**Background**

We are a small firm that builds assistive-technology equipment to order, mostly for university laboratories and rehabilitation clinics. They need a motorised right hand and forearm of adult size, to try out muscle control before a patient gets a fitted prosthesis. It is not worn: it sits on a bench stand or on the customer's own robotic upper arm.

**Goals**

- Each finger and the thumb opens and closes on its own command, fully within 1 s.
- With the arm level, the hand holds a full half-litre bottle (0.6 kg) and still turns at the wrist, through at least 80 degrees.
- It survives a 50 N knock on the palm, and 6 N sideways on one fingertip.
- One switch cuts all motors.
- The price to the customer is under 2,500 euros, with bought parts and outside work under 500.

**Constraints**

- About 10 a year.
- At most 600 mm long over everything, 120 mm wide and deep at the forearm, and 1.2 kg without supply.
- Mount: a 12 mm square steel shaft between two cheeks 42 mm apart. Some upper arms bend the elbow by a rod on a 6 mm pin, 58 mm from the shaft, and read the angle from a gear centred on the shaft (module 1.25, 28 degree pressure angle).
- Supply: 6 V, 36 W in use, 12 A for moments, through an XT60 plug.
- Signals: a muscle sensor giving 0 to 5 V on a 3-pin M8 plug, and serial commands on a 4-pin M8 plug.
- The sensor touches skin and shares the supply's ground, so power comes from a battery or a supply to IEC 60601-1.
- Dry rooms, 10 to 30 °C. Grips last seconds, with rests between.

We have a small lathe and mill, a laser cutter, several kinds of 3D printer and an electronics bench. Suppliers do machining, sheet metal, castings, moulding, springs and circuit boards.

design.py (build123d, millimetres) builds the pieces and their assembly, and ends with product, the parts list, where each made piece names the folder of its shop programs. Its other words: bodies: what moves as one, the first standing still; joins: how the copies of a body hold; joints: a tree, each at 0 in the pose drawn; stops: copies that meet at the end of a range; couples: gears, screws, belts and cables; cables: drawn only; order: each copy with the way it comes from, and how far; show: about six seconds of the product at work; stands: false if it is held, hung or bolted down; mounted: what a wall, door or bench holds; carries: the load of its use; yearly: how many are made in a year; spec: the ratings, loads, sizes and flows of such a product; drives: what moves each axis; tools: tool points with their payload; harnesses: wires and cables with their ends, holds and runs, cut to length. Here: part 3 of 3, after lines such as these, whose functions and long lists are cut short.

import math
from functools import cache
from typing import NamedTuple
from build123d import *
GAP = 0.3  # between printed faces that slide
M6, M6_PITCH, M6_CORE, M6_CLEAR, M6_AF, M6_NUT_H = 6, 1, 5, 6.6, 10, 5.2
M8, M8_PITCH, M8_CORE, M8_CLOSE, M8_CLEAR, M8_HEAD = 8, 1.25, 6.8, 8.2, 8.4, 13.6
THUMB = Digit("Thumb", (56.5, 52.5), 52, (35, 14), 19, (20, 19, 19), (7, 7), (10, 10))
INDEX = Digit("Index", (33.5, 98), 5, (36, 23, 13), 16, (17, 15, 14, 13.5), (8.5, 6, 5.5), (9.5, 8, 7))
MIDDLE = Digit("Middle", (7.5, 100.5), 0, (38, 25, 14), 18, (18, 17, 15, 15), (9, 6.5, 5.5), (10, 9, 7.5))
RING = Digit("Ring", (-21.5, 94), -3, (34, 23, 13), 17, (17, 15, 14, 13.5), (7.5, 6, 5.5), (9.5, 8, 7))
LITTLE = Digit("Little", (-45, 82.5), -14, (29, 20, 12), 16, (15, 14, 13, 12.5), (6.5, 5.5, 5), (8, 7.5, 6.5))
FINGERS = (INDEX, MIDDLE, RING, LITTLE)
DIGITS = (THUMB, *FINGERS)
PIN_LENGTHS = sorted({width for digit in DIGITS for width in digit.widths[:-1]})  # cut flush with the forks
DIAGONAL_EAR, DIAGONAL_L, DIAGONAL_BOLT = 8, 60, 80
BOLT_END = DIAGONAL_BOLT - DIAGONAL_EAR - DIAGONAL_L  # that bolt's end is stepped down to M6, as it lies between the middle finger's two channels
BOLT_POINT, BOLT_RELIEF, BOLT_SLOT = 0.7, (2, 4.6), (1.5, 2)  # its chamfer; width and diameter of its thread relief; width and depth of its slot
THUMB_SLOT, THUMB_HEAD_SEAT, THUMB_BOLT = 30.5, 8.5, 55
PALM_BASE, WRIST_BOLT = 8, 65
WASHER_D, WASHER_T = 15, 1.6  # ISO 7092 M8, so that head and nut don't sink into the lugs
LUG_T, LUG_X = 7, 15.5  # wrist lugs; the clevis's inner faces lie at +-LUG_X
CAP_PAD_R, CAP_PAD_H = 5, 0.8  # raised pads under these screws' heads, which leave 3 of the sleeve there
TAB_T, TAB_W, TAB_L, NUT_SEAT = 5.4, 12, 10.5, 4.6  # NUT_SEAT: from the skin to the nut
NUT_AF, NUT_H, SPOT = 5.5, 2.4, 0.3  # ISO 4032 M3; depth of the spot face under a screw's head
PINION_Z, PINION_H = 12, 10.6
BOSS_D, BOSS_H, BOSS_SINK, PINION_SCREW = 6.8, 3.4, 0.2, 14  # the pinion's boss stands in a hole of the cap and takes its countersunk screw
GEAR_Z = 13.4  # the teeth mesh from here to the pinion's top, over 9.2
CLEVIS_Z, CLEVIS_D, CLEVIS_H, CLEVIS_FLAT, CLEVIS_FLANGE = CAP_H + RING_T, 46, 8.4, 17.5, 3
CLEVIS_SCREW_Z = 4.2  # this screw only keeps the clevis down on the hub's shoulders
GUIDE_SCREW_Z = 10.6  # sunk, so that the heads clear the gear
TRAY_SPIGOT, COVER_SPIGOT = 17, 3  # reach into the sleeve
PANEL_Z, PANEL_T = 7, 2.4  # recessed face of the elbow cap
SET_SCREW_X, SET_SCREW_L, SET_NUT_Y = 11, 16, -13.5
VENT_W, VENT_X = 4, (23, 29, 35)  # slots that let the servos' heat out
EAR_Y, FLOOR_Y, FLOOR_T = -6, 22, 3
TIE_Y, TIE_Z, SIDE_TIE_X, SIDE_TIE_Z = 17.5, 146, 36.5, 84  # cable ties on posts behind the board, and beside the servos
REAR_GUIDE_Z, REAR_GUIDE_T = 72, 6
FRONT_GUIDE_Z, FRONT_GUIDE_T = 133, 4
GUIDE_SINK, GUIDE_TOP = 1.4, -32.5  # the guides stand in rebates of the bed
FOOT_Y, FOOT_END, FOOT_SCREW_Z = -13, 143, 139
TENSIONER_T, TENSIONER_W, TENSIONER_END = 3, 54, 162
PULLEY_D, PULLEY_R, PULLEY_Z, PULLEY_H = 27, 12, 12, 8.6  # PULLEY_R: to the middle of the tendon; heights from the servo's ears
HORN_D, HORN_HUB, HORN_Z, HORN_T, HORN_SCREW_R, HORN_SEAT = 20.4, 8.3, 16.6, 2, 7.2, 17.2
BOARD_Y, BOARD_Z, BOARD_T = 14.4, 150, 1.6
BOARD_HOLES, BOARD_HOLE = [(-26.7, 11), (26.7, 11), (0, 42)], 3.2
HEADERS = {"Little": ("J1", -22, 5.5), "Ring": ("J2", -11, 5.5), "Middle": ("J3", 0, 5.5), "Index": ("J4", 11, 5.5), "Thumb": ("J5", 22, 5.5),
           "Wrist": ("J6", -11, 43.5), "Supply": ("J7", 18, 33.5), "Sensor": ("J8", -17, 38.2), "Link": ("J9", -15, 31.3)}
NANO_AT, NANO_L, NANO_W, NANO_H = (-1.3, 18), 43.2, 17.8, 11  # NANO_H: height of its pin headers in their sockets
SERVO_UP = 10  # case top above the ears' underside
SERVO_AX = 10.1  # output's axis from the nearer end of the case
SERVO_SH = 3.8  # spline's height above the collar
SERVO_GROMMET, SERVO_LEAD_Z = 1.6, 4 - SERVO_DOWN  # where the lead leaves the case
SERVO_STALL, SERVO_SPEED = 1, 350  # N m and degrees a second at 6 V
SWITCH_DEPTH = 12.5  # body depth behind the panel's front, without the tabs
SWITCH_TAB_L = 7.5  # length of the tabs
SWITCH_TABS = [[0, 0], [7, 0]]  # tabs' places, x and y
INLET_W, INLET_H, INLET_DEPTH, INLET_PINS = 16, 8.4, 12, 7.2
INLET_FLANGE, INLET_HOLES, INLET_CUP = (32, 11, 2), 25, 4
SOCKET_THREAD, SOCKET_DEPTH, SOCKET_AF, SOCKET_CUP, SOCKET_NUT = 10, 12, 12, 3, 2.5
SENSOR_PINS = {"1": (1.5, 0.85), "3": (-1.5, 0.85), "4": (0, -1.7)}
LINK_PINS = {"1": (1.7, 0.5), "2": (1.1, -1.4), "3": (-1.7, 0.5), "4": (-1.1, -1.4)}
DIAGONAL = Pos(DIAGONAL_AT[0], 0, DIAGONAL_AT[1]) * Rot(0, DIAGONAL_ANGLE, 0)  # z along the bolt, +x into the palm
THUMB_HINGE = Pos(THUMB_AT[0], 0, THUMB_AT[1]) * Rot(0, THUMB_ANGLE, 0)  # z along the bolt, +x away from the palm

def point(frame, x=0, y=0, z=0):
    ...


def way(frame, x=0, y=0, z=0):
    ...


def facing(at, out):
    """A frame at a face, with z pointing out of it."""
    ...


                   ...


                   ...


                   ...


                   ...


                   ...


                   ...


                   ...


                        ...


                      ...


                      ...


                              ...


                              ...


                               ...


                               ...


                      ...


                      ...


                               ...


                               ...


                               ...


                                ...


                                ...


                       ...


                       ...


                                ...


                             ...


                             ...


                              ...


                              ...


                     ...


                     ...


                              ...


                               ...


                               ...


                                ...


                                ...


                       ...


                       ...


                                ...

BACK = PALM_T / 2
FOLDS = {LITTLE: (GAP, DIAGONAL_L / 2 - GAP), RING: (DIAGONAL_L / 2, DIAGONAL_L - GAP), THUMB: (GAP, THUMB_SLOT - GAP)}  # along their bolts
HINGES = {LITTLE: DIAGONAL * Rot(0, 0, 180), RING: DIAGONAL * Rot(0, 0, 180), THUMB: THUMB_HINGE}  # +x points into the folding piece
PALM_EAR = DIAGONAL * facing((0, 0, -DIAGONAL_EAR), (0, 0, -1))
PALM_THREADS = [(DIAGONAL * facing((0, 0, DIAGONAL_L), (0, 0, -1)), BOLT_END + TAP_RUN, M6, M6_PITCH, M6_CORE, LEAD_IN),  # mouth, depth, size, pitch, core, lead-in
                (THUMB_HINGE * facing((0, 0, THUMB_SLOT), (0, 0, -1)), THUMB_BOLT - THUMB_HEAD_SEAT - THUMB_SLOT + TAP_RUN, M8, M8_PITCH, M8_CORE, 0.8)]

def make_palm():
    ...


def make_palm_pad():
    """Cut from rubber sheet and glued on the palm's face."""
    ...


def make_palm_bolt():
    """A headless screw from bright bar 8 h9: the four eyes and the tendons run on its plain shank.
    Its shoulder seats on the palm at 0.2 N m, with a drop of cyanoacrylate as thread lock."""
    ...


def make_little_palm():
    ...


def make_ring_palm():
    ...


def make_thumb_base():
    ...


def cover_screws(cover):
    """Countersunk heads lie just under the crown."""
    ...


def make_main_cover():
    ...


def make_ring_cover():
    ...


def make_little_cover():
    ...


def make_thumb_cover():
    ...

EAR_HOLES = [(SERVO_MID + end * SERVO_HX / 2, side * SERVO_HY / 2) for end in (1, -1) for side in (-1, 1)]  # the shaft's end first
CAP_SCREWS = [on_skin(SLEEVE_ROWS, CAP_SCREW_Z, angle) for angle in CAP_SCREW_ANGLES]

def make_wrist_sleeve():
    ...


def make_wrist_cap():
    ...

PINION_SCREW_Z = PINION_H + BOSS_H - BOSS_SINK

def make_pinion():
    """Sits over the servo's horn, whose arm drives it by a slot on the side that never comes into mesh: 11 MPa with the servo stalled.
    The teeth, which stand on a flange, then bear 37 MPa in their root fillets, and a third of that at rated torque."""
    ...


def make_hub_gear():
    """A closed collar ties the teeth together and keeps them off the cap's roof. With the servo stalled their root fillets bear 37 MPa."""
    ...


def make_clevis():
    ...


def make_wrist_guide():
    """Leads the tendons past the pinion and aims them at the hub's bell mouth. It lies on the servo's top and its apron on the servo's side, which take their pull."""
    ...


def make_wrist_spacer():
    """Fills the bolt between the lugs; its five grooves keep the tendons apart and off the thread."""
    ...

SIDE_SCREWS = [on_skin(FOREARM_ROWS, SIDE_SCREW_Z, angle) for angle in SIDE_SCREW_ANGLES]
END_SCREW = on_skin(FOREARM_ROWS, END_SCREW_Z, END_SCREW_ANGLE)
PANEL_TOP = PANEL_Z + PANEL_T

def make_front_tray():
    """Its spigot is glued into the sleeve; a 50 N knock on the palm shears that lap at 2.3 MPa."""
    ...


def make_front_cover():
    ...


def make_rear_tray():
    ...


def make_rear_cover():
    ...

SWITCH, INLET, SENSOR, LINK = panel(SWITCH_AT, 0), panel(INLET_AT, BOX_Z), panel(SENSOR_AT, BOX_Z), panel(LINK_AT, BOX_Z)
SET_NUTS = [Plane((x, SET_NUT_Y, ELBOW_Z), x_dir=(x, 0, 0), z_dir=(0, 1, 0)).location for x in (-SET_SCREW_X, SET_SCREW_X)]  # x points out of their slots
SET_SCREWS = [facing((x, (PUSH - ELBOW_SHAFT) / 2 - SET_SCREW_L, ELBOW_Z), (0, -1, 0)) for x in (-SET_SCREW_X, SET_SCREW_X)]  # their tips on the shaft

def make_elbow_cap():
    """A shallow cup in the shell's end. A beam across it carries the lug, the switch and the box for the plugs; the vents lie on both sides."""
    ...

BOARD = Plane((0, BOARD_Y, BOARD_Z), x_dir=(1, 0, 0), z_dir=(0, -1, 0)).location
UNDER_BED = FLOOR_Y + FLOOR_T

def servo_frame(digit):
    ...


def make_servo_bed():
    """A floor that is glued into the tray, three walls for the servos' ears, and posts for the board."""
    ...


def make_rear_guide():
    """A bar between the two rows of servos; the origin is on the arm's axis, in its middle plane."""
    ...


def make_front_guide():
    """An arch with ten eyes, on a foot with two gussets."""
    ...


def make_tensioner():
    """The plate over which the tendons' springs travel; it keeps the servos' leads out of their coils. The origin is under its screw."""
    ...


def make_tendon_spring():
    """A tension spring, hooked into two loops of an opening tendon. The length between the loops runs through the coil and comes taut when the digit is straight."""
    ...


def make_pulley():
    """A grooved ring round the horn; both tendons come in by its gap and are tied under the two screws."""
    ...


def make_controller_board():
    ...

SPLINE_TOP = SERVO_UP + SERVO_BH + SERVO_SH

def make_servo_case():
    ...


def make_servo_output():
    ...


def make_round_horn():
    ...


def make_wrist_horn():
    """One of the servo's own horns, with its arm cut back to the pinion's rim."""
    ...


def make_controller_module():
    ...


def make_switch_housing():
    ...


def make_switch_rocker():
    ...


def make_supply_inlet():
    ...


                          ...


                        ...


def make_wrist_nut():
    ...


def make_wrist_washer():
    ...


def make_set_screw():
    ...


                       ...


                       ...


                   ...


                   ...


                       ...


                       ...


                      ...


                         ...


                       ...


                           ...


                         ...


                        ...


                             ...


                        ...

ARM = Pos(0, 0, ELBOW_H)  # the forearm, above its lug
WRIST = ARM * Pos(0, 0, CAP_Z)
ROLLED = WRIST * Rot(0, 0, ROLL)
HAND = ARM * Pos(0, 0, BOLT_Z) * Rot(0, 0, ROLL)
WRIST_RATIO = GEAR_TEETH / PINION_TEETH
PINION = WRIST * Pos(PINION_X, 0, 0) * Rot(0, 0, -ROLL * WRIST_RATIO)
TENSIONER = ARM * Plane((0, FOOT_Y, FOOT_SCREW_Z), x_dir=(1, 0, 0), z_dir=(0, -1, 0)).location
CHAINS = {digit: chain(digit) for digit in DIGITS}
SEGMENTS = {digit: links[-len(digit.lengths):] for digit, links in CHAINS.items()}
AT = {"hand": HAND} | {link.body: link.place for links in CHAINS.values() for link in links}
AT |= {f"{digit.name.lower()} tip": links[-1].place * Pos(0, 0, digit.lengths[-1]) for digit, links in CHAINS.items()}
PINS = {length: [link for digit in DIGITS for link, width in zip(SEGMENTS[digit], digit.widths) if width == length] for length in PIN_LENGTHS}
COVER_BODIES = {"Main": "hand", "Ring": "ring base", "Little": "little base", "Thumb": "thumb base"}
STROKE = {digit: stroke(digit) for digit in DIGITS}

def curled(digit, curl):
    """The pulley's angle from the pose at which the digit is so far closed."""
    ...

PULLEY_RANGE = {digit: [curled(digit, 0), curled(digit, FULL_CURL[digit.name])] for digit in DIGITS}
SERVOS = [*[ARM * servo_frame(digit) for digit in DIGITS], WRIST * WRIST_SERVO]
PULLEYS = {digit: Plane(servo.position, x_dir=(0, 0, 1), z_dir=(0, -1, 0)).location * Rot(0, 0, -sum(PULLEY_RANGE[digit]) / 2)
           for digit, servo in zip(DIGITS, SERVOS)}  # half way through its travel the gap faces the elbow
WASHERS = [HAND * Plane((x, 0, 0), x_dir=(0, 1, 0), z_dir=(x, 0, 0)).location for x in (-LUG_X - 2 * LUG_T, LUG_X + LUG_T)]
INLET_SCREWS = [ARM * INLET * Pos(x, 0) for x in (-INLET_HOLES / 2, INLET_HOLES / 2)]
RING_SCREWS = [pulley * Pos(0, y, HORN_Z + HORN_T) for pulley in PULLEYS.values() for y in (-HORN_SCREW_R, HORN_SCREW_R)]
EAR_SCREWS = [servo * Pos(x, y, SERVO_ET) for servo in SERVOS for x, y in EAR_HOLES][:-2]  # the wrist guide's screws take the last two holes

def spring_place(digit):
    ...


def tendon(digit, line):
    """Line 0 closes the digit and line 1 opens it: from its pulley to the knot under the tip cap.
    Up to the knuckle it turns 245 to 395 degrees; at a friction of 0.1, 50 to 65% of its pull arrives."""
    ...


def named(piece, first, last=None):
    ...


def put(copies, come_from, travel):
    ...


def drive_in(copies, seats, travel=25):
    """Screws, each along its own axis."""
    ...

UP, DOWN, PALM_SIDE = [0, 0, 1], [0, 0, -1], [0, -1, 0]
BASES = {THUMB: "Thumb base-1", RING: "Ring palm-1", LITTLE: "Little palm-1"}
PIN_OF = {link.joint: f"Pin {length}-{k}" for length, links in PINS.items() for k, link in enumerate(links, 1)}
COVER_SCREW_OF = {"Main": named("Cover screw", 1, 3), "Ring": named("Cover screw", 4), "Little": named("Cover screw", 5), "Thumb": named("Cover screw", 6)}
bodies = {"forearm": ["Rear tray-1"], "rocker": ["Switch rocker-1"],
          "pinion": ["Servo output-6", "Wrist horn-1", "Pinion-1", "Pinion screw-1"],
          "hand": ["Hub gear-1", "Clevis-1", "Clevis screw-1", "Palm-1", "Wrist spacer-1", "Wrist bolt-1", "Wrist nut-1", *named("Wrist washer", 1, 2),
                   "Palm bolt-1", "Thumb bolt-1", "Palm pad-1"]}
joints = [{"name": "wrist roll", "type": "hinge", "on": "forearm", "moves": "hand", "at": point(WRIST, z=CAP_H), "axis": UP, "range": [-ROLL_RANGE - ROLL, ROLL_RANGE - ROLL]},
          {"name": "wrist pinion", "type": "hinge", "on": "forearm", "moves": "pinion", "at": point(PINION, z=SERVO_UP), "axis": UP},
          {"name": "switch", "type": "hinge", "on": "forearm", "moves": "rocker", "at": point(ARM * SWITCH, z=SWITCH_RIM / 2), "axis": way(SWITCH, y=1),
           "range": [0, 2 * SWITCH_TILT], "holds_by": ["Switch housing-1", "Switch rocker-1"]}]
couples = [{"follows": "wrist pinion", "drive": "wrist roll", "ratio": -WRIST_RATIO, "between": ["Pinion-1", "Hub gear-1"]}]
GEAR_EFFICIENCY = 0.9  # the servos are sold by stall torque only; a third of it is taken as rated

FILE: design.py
drives = [{"joint": "wrist roll", "by": ["Servo case-6", "Servo output-6"], "speed": round(SERVO_SPEED / WRIST_RATIO),
           "rated": round(SERVO_STALL / 3 * WRIST_RATIO * GEAR_EFFICIENCY, 2), "peak": round(SERVO_STALL * WRIST_RATIO * GEAR_EFFICIENCY, 2)}]
joins = [["Front tray-1", "Rear tray-1", "glue"], ["Front cover-1", "Rear cover-1", "glue"], ["Elbow cap-1", "Rear tray-1", "glue"],
         ["Servo bed-1", "Rear tray-1", "glue"], ["Servo bed-1", "Front tray-1", "glue"], ["Wrist sleeve-1", "Front tray-1", "glue"],
         *[[copy, "Wrist cap-1", "glue"] for copy in named("M3 nut", 1, 3)],  # a drop closes each nut's slot
         ["Palm pad-1", "Palm-1", "glue"],
         ["Switch housing-1", "Elbow cap-1", "snap"],
         ["Controller module-1", "Controller board-1", "solder"]]  # only its sockets are soldered, and the module pulls out of them
stops, pulley_steps, closing_steps, digit_steps = [], [], [], {digit: [] for digit in DIGITS}

for number, digit in enumerate(DIGITS, 1):
    title, name = digit.name, digit.name.lower()
    wheel, ring, horn, ring_screws = f"{name} pulley", f"Pulley-{number}", f"Round horn-{number}", named("Ring screw", 2 * number - 1, 2 * number)
    bodies[wheel] = [f"Servo output-{number}", horn, ring, f"Horn screw-{number}", *ring_screws]
    joints.append({"name": name, "type": "hinge", "on": "forearm", "moves": wheel, "at": point(PULLEYS[digit], z=SERVO_UP), "axis": PALM_SIDE, "range": PULLEY_RANGE[digit]})
    drives.append({"joint": name, "by": [f"Servo case-{number}", f"Servo output-{number}"], "rated": round(SERVO_STALL / 3, 2), "peak": SERVO_STALL, "speed": SERVO_SPEED})
    pulley_steps += [{"group": wheel, "steps": [{"put": [ring]}, put(horn, PALM_SIDE, 15), put(ring_screws, PALM_SIDE, 15)]},
                     put(f"@{wheel}", PALM_SIDE, 40), put(f"Horn screw-{number}", PALM_SIDE, 40)]

    # The printed pieces of each link, from the palm outward
    prints = [["first"], ["end"]] if digit is THUMB else [["first lower", "first upper"], ["second lower", "second upper"], ["end"]]
    prints = [[f"{title} {piece}-1" for piece in pieces] for pieces in prints]
    if digit in BASES:
        bodies[CHAINS[digit][0].body] = [BASES[digit]]
    for k, (link, pieces) in enumerate(zip(SEGMENTS[digit], prints)):
        pin = PIN_OF[link.joint]
        bodies[link.body] = list(pieces)
        bodies[link.parent if k else link.body].append(pin)  # a drop of glue holds each pin in its fork
        joins.append([pin, prints[k - 1][-1] if k else pieces[0], "glue"])
        if len(pieces) > 1:
            joins.append([pieces[1], pieces[0], "glue"])
            digit_steps[digit].append({"group": link.body, "steps": [{"put": pieces[:1]}, put(pieces[1], way(link.hinge, z=1), 10)]})
        between = (way(link.before, z=1) + way(link.hinge, z=1)).normalized()
        digit_steps[digit] += [put(f"@{link.body}" if len(pieces) > 1 else pieces, between, 25), put(pin, way(link.hinge, 1 if digit in (THUMB, INDEX) else -1), 22)]
    for link in CHAINS[digit]:
        drawn, least, most = link.travel
        at = point(link.hinge) if link in SEGMENTS[digit] else point(HAND * HINGES[digit], z=sum(FOLDS[digit]) / 2)
        joints.append({"name": link.joint, "type": "hinge", "on": link.parent, "moves": link.body, "at": at, "axis": way(link.hinge, 1), "range": [round(least - drawn, 2), round(most - drawn, 2)]})
        couples.append({"follows": link.joint, "drive": name, "ratio": (most - least) / STROKE[digit], "cable": True})
        if link not in SEGMENTS[digit]:
            stops.append({"joint": link.joint, "at": joints[-1]["range"][1], "between": [BASES[digit], "Palm-1"]})

    bodies[f"{name} end"].append(f"{title} tip-1")
    joins.append([f"{title} tip-1", f"{title} end-1", "glue"])
    closing_steps.append(put(f"{title} tip-1", way(AT[f"{name} end"], z=1), 10))
    if digit in FINGERS:
        bodies[f"{name} first"].append(f"{title} finger cover-1")
        joins.append([f"{title} finger cover-1", f"{title} first lower-1", "glue"])
        closing_steps.append(put(f"{title} finger cover-1", way(AT[f"{name} first"], y=1), 20))

for cover, body in COVER_BODIES.items():
    bodies[body] += [f"{cover} cover-1", *COVER_SCREW_OF[cover]]
    closing_steps += [put(f"{cover} cover-1", way(AT[body], y=1), 30), put(COVER_SCREW_OF[cover], way(AT[body], y=1), 30)]

order = [
    # Tray and elbow cap
    {"put": ["Rear tray-1"]}, put("Front tray-1", UP, 20),
    {"group": "elbow", "steps": [
        {"put": ["Elbow cap-1"]}, *[put(copy, way(seat, 1), 30) for copy, seat in zip(named("M6 nut", 1, 2), SET_NUTS)], put(named("Set screw", 1, 2), PALM_SIDE, 45),
        put("Supply inlet-1", DOWN, 50), put(named("Cap screw", 4, 5), DOWN, 40),
        put(named("M3 nut", 4, 5), UP, 30), put(["Sensor socket-1", "Link socket-1"], DOWN, 50), put(named("Socket nut", 1, 2), UP, 30)]},
    put("@elbow", PALM_SIDE, 100),
    # The bed is fitted with its servos and board, and wired, before it is glued in
    {"group": "bed", "steps": [
        {"put": ["Servo bed-1"]}, *[put([f"Servo case-{k}", f"Servo output-{k}"], PALM_SIDE, 70) for k in range(1, 6)], put(named("Mounting screw", 1, 20), PALM_SIDE, 50),
        {"group": "board", "steps": [{"put": ["Controller board-1"]}, put("Controller module-1", PALM_SIDE, 20)]},
        put("@board", PALM_SIDE, 60), put(named("Mounting screw", 26, 28), PALM_SIDE, 60)]},
    put("@bed", PALM_SIDE, 80), put(["Switch housing-1", "Switch rocker-1"], DOWN, 50), *pulley_steps,  # the switch snaps in once the bed has passed
    # Wrist
    put("Wrist sleeve-1", UP, 20), put(["Servo case-6", "Servo output-6"], UP, 40), put(named("Mounting screw", 21, 22), UP, 30),
    put("Wrist guide-1", UP, 20), put(named("Guide screw", 1, 2), UP, 30),
    put("Wrist horn-1", UP, 15), put("Pinion-1", UP, 15), put("Pinion screw-1", UP, 20),  # with the servo centred, the horn's arm points away from the gear
    put("Rear guide-1", PALM_SIDE, 50), put("Rear guide screw-1", PALM_SIDE, 55), put("Front guide-1", PALM_SIDE, 50), put("Tensioner-1", PALM_SIDE, 40), put("Guide screw-3", PALM_SIDE, 55),
    # The hand is built on the loose cap. Its ten tendons are threaded from the fingertips down: through each segment before it is pinned,
    # through the palm, and through their holes in the hub before the wrist bolt goes in. They fall out of the bell mouth.
    {"group": "cap", "steps": [
        {"put": ["Wrist cap-1"]},
        *[{"put": [copy], "path": [way(seat, x=TAB_W / 2 + 3.4), way(seat, z=-4), [0, 0, -15]]} for copy, seat in zip(named("M3 nut", 1, 3), CAP_SCREWS)],
        put("Hub gear-1", DOWN, 50), put("Clevis-1", UP, 20), put("Clevis screw-1", way(ROLLED, y=-1), 30),
        {"group": "hand", "steps": [
            {"put": ["Palm-1"]}, put("Palm pad-1", way(HAND, y=-1), 20), *digit_steps[MIDDLE], *digit_steps[INDEX], *[put(copy, way(HAND * HINGES[digit], 1), 40) for digit, copy in BASES.items()],
            put("Thumb bolt-1", way(HAND * THUMB_HINGE, z=-1), 70), put("Palm bolt-1", way(HAND * DIAGONAL, z=-1), 85),
            *digit_steps[RING], *digit_steps[LITTLE], *digit_steps[THUMB]]},
        put("@hand", UP, 30), put("Wrist spacer-1", way(HAND, y=-1), 40), put("Wrist washer-1", way(HAND, -1), 20), put("Wrist bolt-1", way(HAND, -1), 75),
        put("Wrist washer-2", way(HAND, 1), 20), put("Wrist nut-1", way(HAND, 1), 20)]},  # 1.3 N m, about 800 N: it holds the hand with four times its load's moment
    # With the cap held 60 mm off, the tendons go down the guide's open slots; they are drawn on as the cap is seated, and tied at the pulleys.
    put("@cap", UP, 60), *drive_in(named("Cap screw", 1, 3), CAP_SCREWS), put(named("Tendon spring", 1, 5), PALM_SIDE, 30),
    *closing_steps,
    # The cover's spigot slides under the sleeve
    {"group": "cover", "steps": [{"put": ["Rear cover-1"]}, put("Front cover-1", UP, 20)]},

    {"put": ["@cover"], "path": [[0, 0, -COVER_SPIGOT - GAP], [0, -70, 0]]}, *drive_in(named("Mounting screw", 23, 25), [*SIDE_SCREWS, END_SCREW]),
]


# ================================================================ Wiring

BELOW = UNDER_BED + 1.2  # the leads run forward under the bed
ARCH = -8.5  # and arch over into their plugs
LEAD_LENGTHS = {"Thumb": (90, 40), "Index": (155, 40), "Middle": (55,), "Ring": (155, 40), "Little": (90, 40), "Wrist": (58,)}


def in_arm(x, y, z):
    return point(ARM, x, y, z)


def on_board(name):
    return {"board": "Controller board-1", "ref": HEADERS[name][0]}


def servo_lead(name, number, at, out, row, run, holds, after):
    colours = ((f"{name.upper()}_RETURN", "brown", 2), (f"{name.upper()}_SUPPLY", "red", 2), (name.upper(), "orange", 0.01))
    return {"name": name, "after": after, "holds": holds, "runs": [{"via": ["servo", *run, "plug"], "cover": "bonded"}],
            "ends": {"servo": {"on": f"Servo case-{number}", "by": "lead", "at": at, "out": out, "row": row, "pitch": 1.4},
                     "plug": on_board(name) | {"keyed": "labelled, and cut to reach its own header"}},
            "wires": [[net, f"servo.{pin}", f"plug.{pin}", f"AWG24 {colour}", amps] for pin, (net, colour, amps) in enumerate(colours, 1)]}


def finger_lead(digit):
    at, lengths = point(servo_frame(digit), SERVO_AX + SERVO_GROMMET, 0, SERVO_LEAD_Z), LEAD_LENGTHS[digit.name]
    _, x, y = HEADERS[digit.name]
    arch = [in_arm(x, 4, BOARD_Z + y - 10), in_arm(x, ARCH, BOARD_Z + y - 5)]
    if digit is MIDDLE:
        run, holds = [lengths[0], in_arm(x, at.Y, FOOT_END - 2), *arch], {}
    else:
        run = [lengths[0], in_arm(at.X, FLOOR_Y, at.Z - 5.5), in_arm(at.X, BELOW, at.Z + 6), in_arm(x, BELOW, FRONT_GUIDE_Z + 5), "tie", lengths[1], *arch]
        holds = {"tie": {"tie": "Servo bed-1", "at": in_arm(x, TIE_Y, TIE_Z - 1.2), "along": PALM_SIDE}}
    return servo_lead(digit.name, DIGITS.index(digit) + 1, in_arm(*at), way(servo_frame(digit), 1), [1, 0, 0], run, holds, "Mounting screw-28")


wrist_lead = servo_lead("Wrist", len(SERVOS), point(SERVOS[-1], SERVO_AX + SERVO_GROMMET / 2, 0, SERVO_LEAD_Z - 1.5), DOWN, [0, 1, 0],
                        [*LEAD_LENGTHS["Wrist"], in_arm(-26, 0, 222), in_arm(-15, -4, 206), in_arm(HEADERS["Wrist"][1], ARCH, 198)], {}, "Mounting screw-22")
switch_tabs = {str(k): point(ARM * SWITCH, x, y, -SWITCH_DEPTH - SWITCH_TAB_L) for k, (x, y) in enumerate(SWITCH_TABS, 1)}
inlet_cups = {str(k): point(ARM * INLET, x, 0, -INLET_DEPTH - INLET_CUP) for k, x in enumerate((INLET_PINS / 2, -INLET_PINS / 2), 1)}
supply_harness = {
    "name": "Supply", "after": "@elbow",
    "ends": {"inlet": {"on": "Supply inlet-1", "by": "solder", "at": (inlet_cups["1"] + inlet_cups["2"]) / 2, "out": UP, "pins": inlet_cups},
             "switch": {"on": "Switch housing-1", "by": "solder", "at": (switch_tabs["1"] + switch_tabs["2"]) / 2, "out": [0.8, 0, 0.6], "pins": switch_tabs,
                        "after": "Horn screw-5"},
             "plug": on_board("Supply") | {"after": "@bed"}},
    "holds": {"cap": {"tie": "Elbow cap-1", "at": in_arm(sum(VENT_X[1:]) / 2, -10, PANEL_TOP + 3.2), "along": [0, 1, 0]},  # between two vents, off the index pulley
              "fork": {"at": in_arm(SIDE_TIE_X, FLOOR_Y - 4, 64), "along": UP},
              "rear": {"tie": "Servo bed-1", "at": in_arm(SIDE_TIE_X, FLOOR_Y - 3.2, SIDE_TIE_Z), "along": UP, "after": "@bed"}},
    "runs": [["inlet", 80, in_arm(12, 33, 34), in_arm(31, 26, 48), "fork"],
             ["switch", 50, in_arm(20, -33, 21), in_arm(29, -25, 14), "cap", 70, in_arm(35, 10, 30), "fork"], ["fork", 21, "rear"],
             ["rear", 115, in_arm(36, 8, 115), in_arm(34, -1, 138), in_arm(30, -7.5, 156), in_arm(23, -9.5, 174), "plug"]],
    "wires": [["VIN", "inlet.1", "switch.1", "AWG16 silicone red", 10], ["VSW", "switch.2", "plug.1", "AWG16 silicone red", 10],
              ["GND", "inlet.2", "plug.2", "AWG16 silicone black", 10]]}  # the most that the 7.5 A fuse lets through for long


def socket_harness(name, frame, pins, tie, run, wires):
    cups = {pin: point(frame, x, y, -SOCKET_DEPTH - SOCKET_CUP) for pin, (x, y) in pins.items()}
    return {"name": name, "after": "@elbow", "runs": [{"via": ["socket", *run, "plug"], "cover": "twisted"}], "wires": wires,
            "ends": {"socket": {"on": f"{name} socket-1", "by": "solder", "at": point(frame, z=-SOCKET_DEPTH - SOCKET_CUP), "out": UP, "pins": cups},
                     "plug": on_board(name) | {"after": "@bed"}},
            "holds": {"rear": {"tie": "Servo bed-1", "at": in_arm(tie, FLOOR_Y - 1.8, SIDE_TIE_Z), "along": UP, "after": "@bed"}}}


sensor_harness = socket_harness(
    "Sensor", ARM * SENSOR, SENSOR_PINS, -SIDE_TIE_X - 1.3,
    [100, in_arm(-11, 28, 13), in_arm(-24, 29, 32), in_arm(-35, 22, 50), "rear", 125, in_arm(-37, 11, 115), in_arm(-35, 2, 138), in_arm(-30, -2, 158), in_arm(-24, -4, 178)],
    [["+5V", "socket.1", "plug.2", "AWG26 brown", 0.02], ["GND", "socket.3", "plug.1", "AWG26 blue", 0.02], ["EMG", "socket.4", "plug.3", "AWG26 black", 0.001]])
link_harness = socket_harness(
    "Link", ARM * LINK, LINK_PINS, -SIDE_TIE_X + 2.3,
    [110, in_arm(5, 28, 13), in_arm(-14, 29, 32), in_arm(-30, 25, 49), "rear", 122, in_arm(-35, 5, 112), in_arm(-34, -4, 138), in_arm(-28, -6, 158), in_arm(-20, -6, 172)],
    [["DTR", "socket.1", "plug.3", "AWG26 brown", 0.001], ["RX", "socket.2", "plug.2", "AWG26 white", 0.001],
     ["GND", "socket.3", "plug.4", "AWG26 blue", 0.01], ["TX", "socket.4", "plug.1", "AWG26 black", 0.001]])
harnesses = [*[finger_lead(digit) for digit in DIGITS], wrist_lead, supply_harness, sensor_harness, link_harness]


if __name__ == "__main__":
    servo_case, servo_output, round_horn, pulley_ring = make_servo_case(), make_servo_output(), make_round_horn(), make_pulley()
    horn_screw, cap_screw, m3_nut, cover_screw = make_horn_screw(), make_cap_screw(), make_m3_nut(), make_cover_screw()
    ring_screw, mounting_screw, guide_screw = make_ring_screw(), make_mounting_screw(), make_guide_screw()
    sunk = Pos(0, 0, -SPOT)
    assembly = Compound(children=[
        ARM * make_rear_tray(),  # Rear tray-1
        ARM * make_front_tray(),  # Front tray-1
        ARM * make_rear_cover(),  # Rear cover-1
        ARM * make_front_cover(),  # Front cover-1
        ARM * make_elbow_cap(),  # Elbow cap-1
        *[ARM * seat * make_m6_nut() for seat in SET_NUTS],  # M6 nut
        *[ARM * place * make_set_screw() for place in SET_SCREWS],  # Set screw
        ARM * SWITCH * make_switch_housing(),  # Switch housing-1
        ARM * SWITCH * make_switch_rocker(),  # Switch rocker-1
        ARM * INLET * make_supply_inlet(),  # Supply inlet-1
        ARM * SENSOR * make_sensor_socket(),  # Sensor socket-1
        ARM * LINK * make_link_socket(),  # Link socket-1
        *[ARM * place * Pos(0, 0, -PANEL_T - SOCKET_NUT) * make_socket_nut() for place in (SENSOR, LINK)],  # Socket nut
        ARM * make_servo_bed(),  # Servo bed-1
        ARM * BOARD * make_controller_board(),  # Controller board-1
        ARM * BOARD * Pos(*NANO_AT, BOARD_T) * make_controller_module(),  # Controller module-1
        ARM * Pos(0, 0, REAR_GUIDE_Z) * make_rear_guide(),  # Rear guide-1
        ARM * facing((0, GUIDE_TOP, REAR_GUIDE_Z), PALM_SIDE) * make_rear_guide_screw(),  # Rear guide screw-1
        ARM * Pos(0, 0, FRONT_GUIDE_Z) * make_front_guide(),  # Front guide-1
        TENSIONER * make_tensioner(),  # Tensioner-1
        *[spring_place(digit) * make_tendon_spring() for digit in DIGITS],  # Tendon spring
        *[place * servo_case for place in SERVOS],  # Servo case
        *[place * servo_output for place in (*PULLEYS.values(), PINION)],  # Servo output
        *[place * round_horn for place in PULLEYS.values()],  # Round horn
        *[place * Pos(0, 0, PULLEY_Z) * pulley_ring for place in PULLEYS.values()],  # Pulley
        *[place * Pos(0, 0, HORN_SEAT) * horn_screw for place in PULLEYS.values()],  # Horn screw
        *[place * ring_screw for place in RING_SCREWS],  # Ring screw
        *[place * mounting_screw for place in EAR_SCREWS],  # Mounting screw
        *[ARM * seat * sunk * mounting_screw for seat in (*SIDE_SCREWS, END_SCREW)],  # Mounting screw
        *[ARM * BOARD * Pos(x, y, BOARD_T) * mounting_screw for x, y in BOARD_HOLES],  # Mounting screw
        WRIST * make_wrist_sleeve(),  # Wrist sleeve-1
        WRIST * make_wrist_cap(),  # Wrist cap-1
        WRIST * make_wrist_guide(),  # Wrist guide-1
        *[SERVOS[-1] * Pos(x, y, GUIDE_SCREW_Z) * guide_screw for x, y in EAR_HOLES[2:]],  # Guide screw
        TENSIONER * Pos(0, 0, TENSIONER_T) * guide_screw,  # Guide screw-3
        *[WRIST * seat * Pos(0, 0, CAP_PAD_H) * sunk * cap_screw for seat in CAP_SCREWS],  # Cap screw
        *[place * Pos(0, 0, INLET_FLANGE[2]) * cap_screw for place in INLET_SCREWS],  # Cap screw
        *[WRIST * seat * Pos(0, 0, -NUT_SEAT - NUT_H) * m3_nut for seat in CAP_SCREWS],  # M3 nut
        *[place * Pos(0, 0, -PANEL_T - NUT_H) * m3_nut for place in INLET_SCREWS],  # M3 nut
        PINION * make_wrist_horn(),  # Wrist horn-1
        PINION * Pos(0, 0, PINION_Z) * make_pinion(),  # Pinion-1
        PINION * Pos(0, 0, PINION_Z + PINION_SCREW_Z) * make_pinion_screw(),  # Pinion screw-1
        ROLLED * Pos(0, 0, GEAR_Z) * make_hub_gear(),  # Hub gear-1
        ROLLED * Pos(0, 0, CLEVIS_Z) * make_clevis(),  # Clevis-1
        ROLLED * facing((0, -CLEVIS_FLAT, CLEVIS_Z + CLEVIS_SCREW_Z), PALM_SIDE) * make_clevis_screw(),  # Clevis screw-1
        HAND * facing((-LUG_X, 0, 0), (1, 0, 0)) * make_wrist_spacer(),  # Wrist spacer-1
        *[place * make_wrist_washer() for place in WASHERS],  # Wrist washer
        WASHERS[0] * Pos(0, 0, WASHER_T) * make_wrist_bolt(),  # Wrist bolt-1
        WASHERS[1] * Pos(0, 0, WASHER_T) * make_wrist_nut(),  # Wrist nut-1
        HAND * make_palm(),  # Palm-1
        HAND * make_palm_pad(),  # Palm pad-1
        HAND * PALM_EAR * make_palm_bolt(),  # Palm bolt-1
        HAND * THUMB_HINGE * facing((0, 0, -THUMB_HEAD_SEAT), DOWN) * make_thumb_bolt(),  # Thumb bolt-1
        HAND * make_main_cover(),  # Main cover-1
        AT["ring base"] * make_ring_palm(),  # Ring palm-1
        AT["ring base"] * make_ring_cover(),  # Ring cover-1
        AT["little base"] * make_little_palm(),  # Little palm-1
        AT["little base"] * make_little_cover(),  # Little cover-1
        AT["thumb base"] * make_thumb_base(),  # Thumb base-1
        AT["thumb base"] * make_thumb_cover(),  # Thumb cover-1
        *[AT[body] * seat * cover_screw for cover, body in COVER_BODIES.items() for seat in cover_screws(cover)],  # Cover screw
        AT["thumb first"] * make_thumb_first(),  # Thumb first-1
        AT["thumb end"] * make_thumb_end(),  # Thumb end-1
        AT["thumb tip"] * make_thumb_tip(),  # Thumb tip-1
        AT["index first"] * make_index_first_lower(),  # Index first lower-1
        AT["index first"] * make_index_first_upper(),  # Index first upper-1
        AT["index first"] * make_index_finger_cover(),  # Index finger cover-1
        AT["index second"] * make_index_second_lower(),  # Index second lower-1
        AT["index second"] * make_index_second_upper(),  # Index second upper-1
        AT["index end"] * make_index_end(),  # Index end-1
        AT["index tip"] * make_index_tip(),  # Index tip-1
        AT["middle first"] * make_middle_first_lower(),  # Middle first lower-1
        AT["middle first"] * make_middle_first_upper(),  # Middle first upper-1
        AT["middle first"] * make_middle_finger_cover(),  # Middle finger cover-1
        AT["middle second"] * make_middle_second_lower(),  # Middle second lower-1
        AT["middle second"] * make_middle_second_upper(),  # Middle second upper-1
        AT["middle end"] * make_middle_end(),  # Middle end-1
        AT["middle tip"] * make_middle_tip(),  # Middle tip-1
        AT["ring first"] * make_ring_first_lower(),  # Ring first lower-1
        AT["ring first"] * make_ring_first_upper(),  # Ring first upper-1
        AT["ring first"] * make_ring_finger_cover(),  # Ring finger cover-1
        AT["ring second"] * make_ring_second_lower(),  # Ring second lower-1
        AT["ring second"] * make_ring_second_upper(),  # Ring second upper-1
        AT["ring end"] * make_ring_end(),  # Ring end-1
        AT["ring tip"] * make_ring_tip(),  # Ring tip-1
        AT["little first"] * make_little_first_lower(),  # Little first lower-1
        AT["little first"] * make_little_first_upper(),  # Little first upper-1
        AT["little first"] * make_little_finger_cover(),  # Little finger cover-1
        AT["little second"] * make_little_second_lower(),  # Little second lower-1
        AT["little second"] * make_little_second_upper(),  # Little second upper-1
        AT["little end"] * make_little_end(),  # Little end-1
        AT["little tip"] * make_little_tip(),  # Little tip-1
        *[link.hinge * Rot(0, 90, 0) * make_pin_13() for link in PINS[13]],  # Pin 13
        *[link.hinge * Rot(0, 90, 0) * make_pin_14() for link in PINS[14]],  # Pin 14
        *[link.hinge * Rot(0, 90, 0) * make_pin_15() for link in PINS[15]],  # Pin 15
        *[link.hinge * Rot(0, 90, 0) * make_pin_17() for link in PINS[17]],  # Pin 17
        *[link.hinge * Rot(0, 90, 0) * make_pin_18() for link in PINS[18]],  # Pin 18
        *[link.hinge * Rot(0, 90, 0) * make_pin_19() for link in PINS[19]],  # Pin 19
        *[link.hinge * Rot(0, 90, 0) * make_pin_20() for link in PINS[20]],  # Pin 20
    ])


def printed(names, colour, material="PLA"):
    return {name: {"folder": name.lower().replace(" ", "_"), "material": material, "finish": f"{colour} plastic"} for name in names}


def thread(male, d, pitch, start, end):
    return [{"male": male, "d": d, "pitch": pitch, "from": [0, 0, start], "to": [0, 0, end]}]


SERVO = "hobby servo standard 55 g, metal gears, 1 N m"
ROCKER = "rectangular rocker switch 21 x 15, cut-out 19.2 x 13, 1-pole, 16 A DC"
SOCKETS = {"Sensor socket": "sensor socket M8 A, 3 pins, panel, front mount, 60 V, 3 A", "Link socket": "socket M8 A, 4 pins, panel, front mount, 30 V, 3 A"}
SMALL_FASTENERS = {"M3 nut": "ISO4032 M3", "Horn screw": "ISO7045 M3x6", "Cap screw": "ISO7045 M3x8", "M6 nut": "ISO4032 M6", "Set screw": f"ISO4026 M6x{SET_SCREW_L}",
                   "Mounting screw": "TAPPING 2.9x9.5", "Clevis screw": "TAPPING 2.9x13", "Guide screw": "TAPPING 2.9x19",
                   "Rear guide screw": "TAPPING 2.9x35", "Ring screw": "TAPPING 2.2x6.5", "Cover screw": "WOOD 3x12"}
FINGER_PRINTS = ("first lower", "first upper", "second lower", "second upper", "end", "finger cover")
OPEN = {digit.name.lower(): PULLEY_RANGE[digit][0] for digit in DIGITS}
GRASP = {digit.name.lower(): curled(digit, 0.35 if digit is THUMB else 0.55) for digit in DIGITS}
FIST = {digit.name.lower(): curled(digit, 0.45 if digit is THUMB else 0.92) for digit in DIGITS}
REST = dict.fromkeys(OPEN, 0)

product = {
    "name": "Printed robot hand and forearm",
    "yearly": 10,
    "pieces": {
        **printed(["Rear tray", "Front tray", "Rear cover", "Front cover", "Elbow cap", "Rear guide", "Front guide", "Tensioner", "Pulley",
                   "Wrist guide", "Pinion", "Ring palm", "Little palm", "Thumb base", "Thumb first", "Thumb end"], "white"),
        **printed(["Servo bed"], "white", "PETG"),  # the servos run warm
        **printed([f"{digit.name} tip" for digit in DIGITS], "white"),  # their palm side is brushed with clear liquid rubber, for grip
        "Palm pad": {"folder": "palm_pad", "material": "EPDM rubber", "finish": "black rubber"},
        **printed(["Wrist sleeve", "Wrist cap", "Clevis", "Hub gear", "Wrist spacer"], "black"),
        **printed([f"{cover} cover" for cover in COVER_BODIES], "white"),
        **printed([f"{digit.name} {piece}" for digit in FINGERS for piece in FINGER_PRINTS], "white"),
        **{f"Pin {length}": {"folder": f"pin_{length}", "material": "ABS", "finish": "white plastic"} for length in PIN_LENGTHS},
        "Palm": {"folder": "palm", "material": "PLA", "finish": "white plastic",
                 "threads": [{"male": False, "d": d, "pitch": pitch, "from": point(mouth), "to": point(mouth, z=-depth)} for mouth, depth, d, pitch, *_ in PALM_THREADS]},
        "Palm bolt": {"folder": "palm_bolt", "material": "free-cutting steel 11SMnPb30", "finish": "blackened steel",
                      "threads": thread(True, M6, M6_PITCH, BOLT_END - BOLT_RELIEF[0] - DIAGONAL_BOLT, -DIAGONAL_BOLT)},
        "Tendon spring": {"folder": "tendon_spring", "material": "spring steel", "finish": "steel"},
        "Controller board": {"folder": "controller_board", "material": "FR4"},
        "Controller module": {"bought": "Arduino Nano on two 15-pin sockets, USB port filled with epoxy", "material": "FR4", "finish": "blue plastic", "grams": 9},
        "Servo case": {"bought": SERVO, "material": "pa6, glass-filled", "finish": "black plastic", "grams": 53.8},
        "Servo output": {"bought": SERVO, "material": "brass", "finish": "brass", "grams": 1.2, "threads": thread(False, 3, 0.5, SPLINE_TOP, SPLINE_TOP - SERVO_SH - 1)},
        "Round horn": {"bought": "round servo horn 20 mm, 25-tooth spline", "material": "PA6", "finish": "black plastic", "grams": 0.9},
        "Wrist horn": {"bought": "single-arm servo horn, 25-tooth spline, arm cut back", "material": "PA6", "finish": "black plastic", "grams": 0.4},
        "Switch housing": {"bought": ROCKER, "material": "pa66", "finish": "black plastic", "grams": 3},
        "Switch rocker": {"bought": ROCKER, "material": "pa66", "finish": "black plastic", "grams": 1},
        "Supply inlet": {"bought": "XT60 panel connector, male, 30 A", "material": "pa66", "finish": "yellow plastic", "grams": 4},
        **{name: {"bought": kind, "material": "brass, nickel plated", "finish": "nickel", "grams": 6, "threads": thread(True, SOCKET_THREAD, 0.75, 0, -SOCKET_DEPTH)}
           for name, kind in SOCKETS.items()},
        "Socket nut": {"bought": "panel nut M10 x 0.75", "material": "brass, nickel plated", "finish": "nickel", "grams": 1, "threads": thread(False, SOCKET_THREAD, 0.75, 0, SOCKET_NUT)},
        "Wrist bolt": {"bought": f"ISO7380 M8x{WRIST_BOLT}", "finish": "blackened steel"},
        "Thumb bolt": {"bought": f"socket head screw M8 x {THUMB_BOLT} to ISO 4762, with locking patch", "material": "steel", "finish": "blackened steel", "grams": 27,
                       "threads": thread(True, M8, M8_PITCH, 28 - THUMB_BOLT, -THUMB_BOLT)},
        "Pinion screw": {"bought": f"countersunk screw M3 x {PINION_SCREW} to ISO 7046", "material": "steel", "finish": "zinc steel", "grams": 0.7,
                         "threads": thread(True, 3, 0.5, -1.65, -PINION_SCREW)},
        "Wrist nut": {"bought": "ISO7040 M8", "finish": "blackened steel"},
        "Wrist washer": {"bought": "small washer 8.4 x 15 x 1.6 to ISO 7092", "material": "steel", "finish": "blackened steel", "grams": 1.5},
        **{name: {"bought": size, "finish": "zinc steel"} for name, size in SMALL_FASTENERS.items()},
    },
    "bodies": bodies,
    "joins": joins,
    "joints": joints,
    "stops": stops,
    "couples": couples,
    "drives": drives,
    "tools": [{"on": "Palm-1", "at": point(HAND, 5, -30, 75), "payload_kg": 0.6}],
    # Servo rail: 6 V from a battery pack or a mains supply to IEC 60601-1 (the muscle sensor shares its ground) at the XT60 inlet, through the 16 A rocker switch,
    #   which stops every drive, and the board's 7.5 A fuse, which guards the wires; 6 A in use, 12 A for moments as all servos start (harness Supply, AWG16).
    # Each servo holds its driver and potentiometer; its three-wire lead (harnesses Thumb to Wrist, 2 A stalled) plugs into J1 to J6.
    #   Each header has a shunt on an analogue input, by which the controller eases a gripping servo back to its rated 0.7 A: 33 counts on its 1.1 V reference.
    #   A resettable 1.1 A fuse backs the program up against a stall of 1.8 A: at 50 C it holds 0.85 A and is sure to trip at 1.5 A, at 20 C at 1.95 A.
    # Logic rail: 5 V, 60 mA, from the controller module's regulator. A step-up converter with its own fuse feeds that with 7.9 V, down to 3 V on the servo rail;
    #   the module's USB port is filled with epoxy.
    # The muscle sensor plugs into the 3-pin M8 socket and reaches input A7 through a divider, which pulls it low without the sensor (harness Sensor).
    # Commands, end points and programs come from an isolated 5 V serial adapter at the 4-pin M8 socket (harness Link).
    "cables": [tendon(digit, line) for digit in DIGITS for line in (0, 1)],
    "harnesses": harnesses,
    "order": order,
    "show": [{"move": OPEN, "seconds": 0.8},
             {"move": {"wrist roll": 45}, "seconds": 0.8},
             {"move": GRASP, "seconds": 0.8},
             {"move": {"wrist roll": -35}, "seconds": 1.1},
             {"move": FIST, "seconds": 0.8},
             {"move": OPEN, "seconds": 1},
             {"move": {**REST, "wrist roll": 0}, "seconds": 0.9}],
    "stands": False,
    "mounted": ["Elbow cap-1"],  # by its lug, set fast on the square shaft between the cheeks of an upper arm or a stand
    "carries": [{"on": ["Palm-1"], "newtons": 6, "way": way(HAND, y=1)}],  # a full half-litre bottle, with the arm level
    "spec": {"grams": 1050, "volts": 6, "watts": 36,
             "loads": [{"on": "Palm-1", "newtons": 50, "way": way(HAND, y=1), "at": point(HAND, 5, -BACK, 75)},  # a knock
                       {"on": "Middle tip-1", "newtons": 6, "way": way(HAND, 1), "at": point(AT["middle tip"], z=MIDDLE.tip / 2)}]},  # the payload, hung on one finger
}
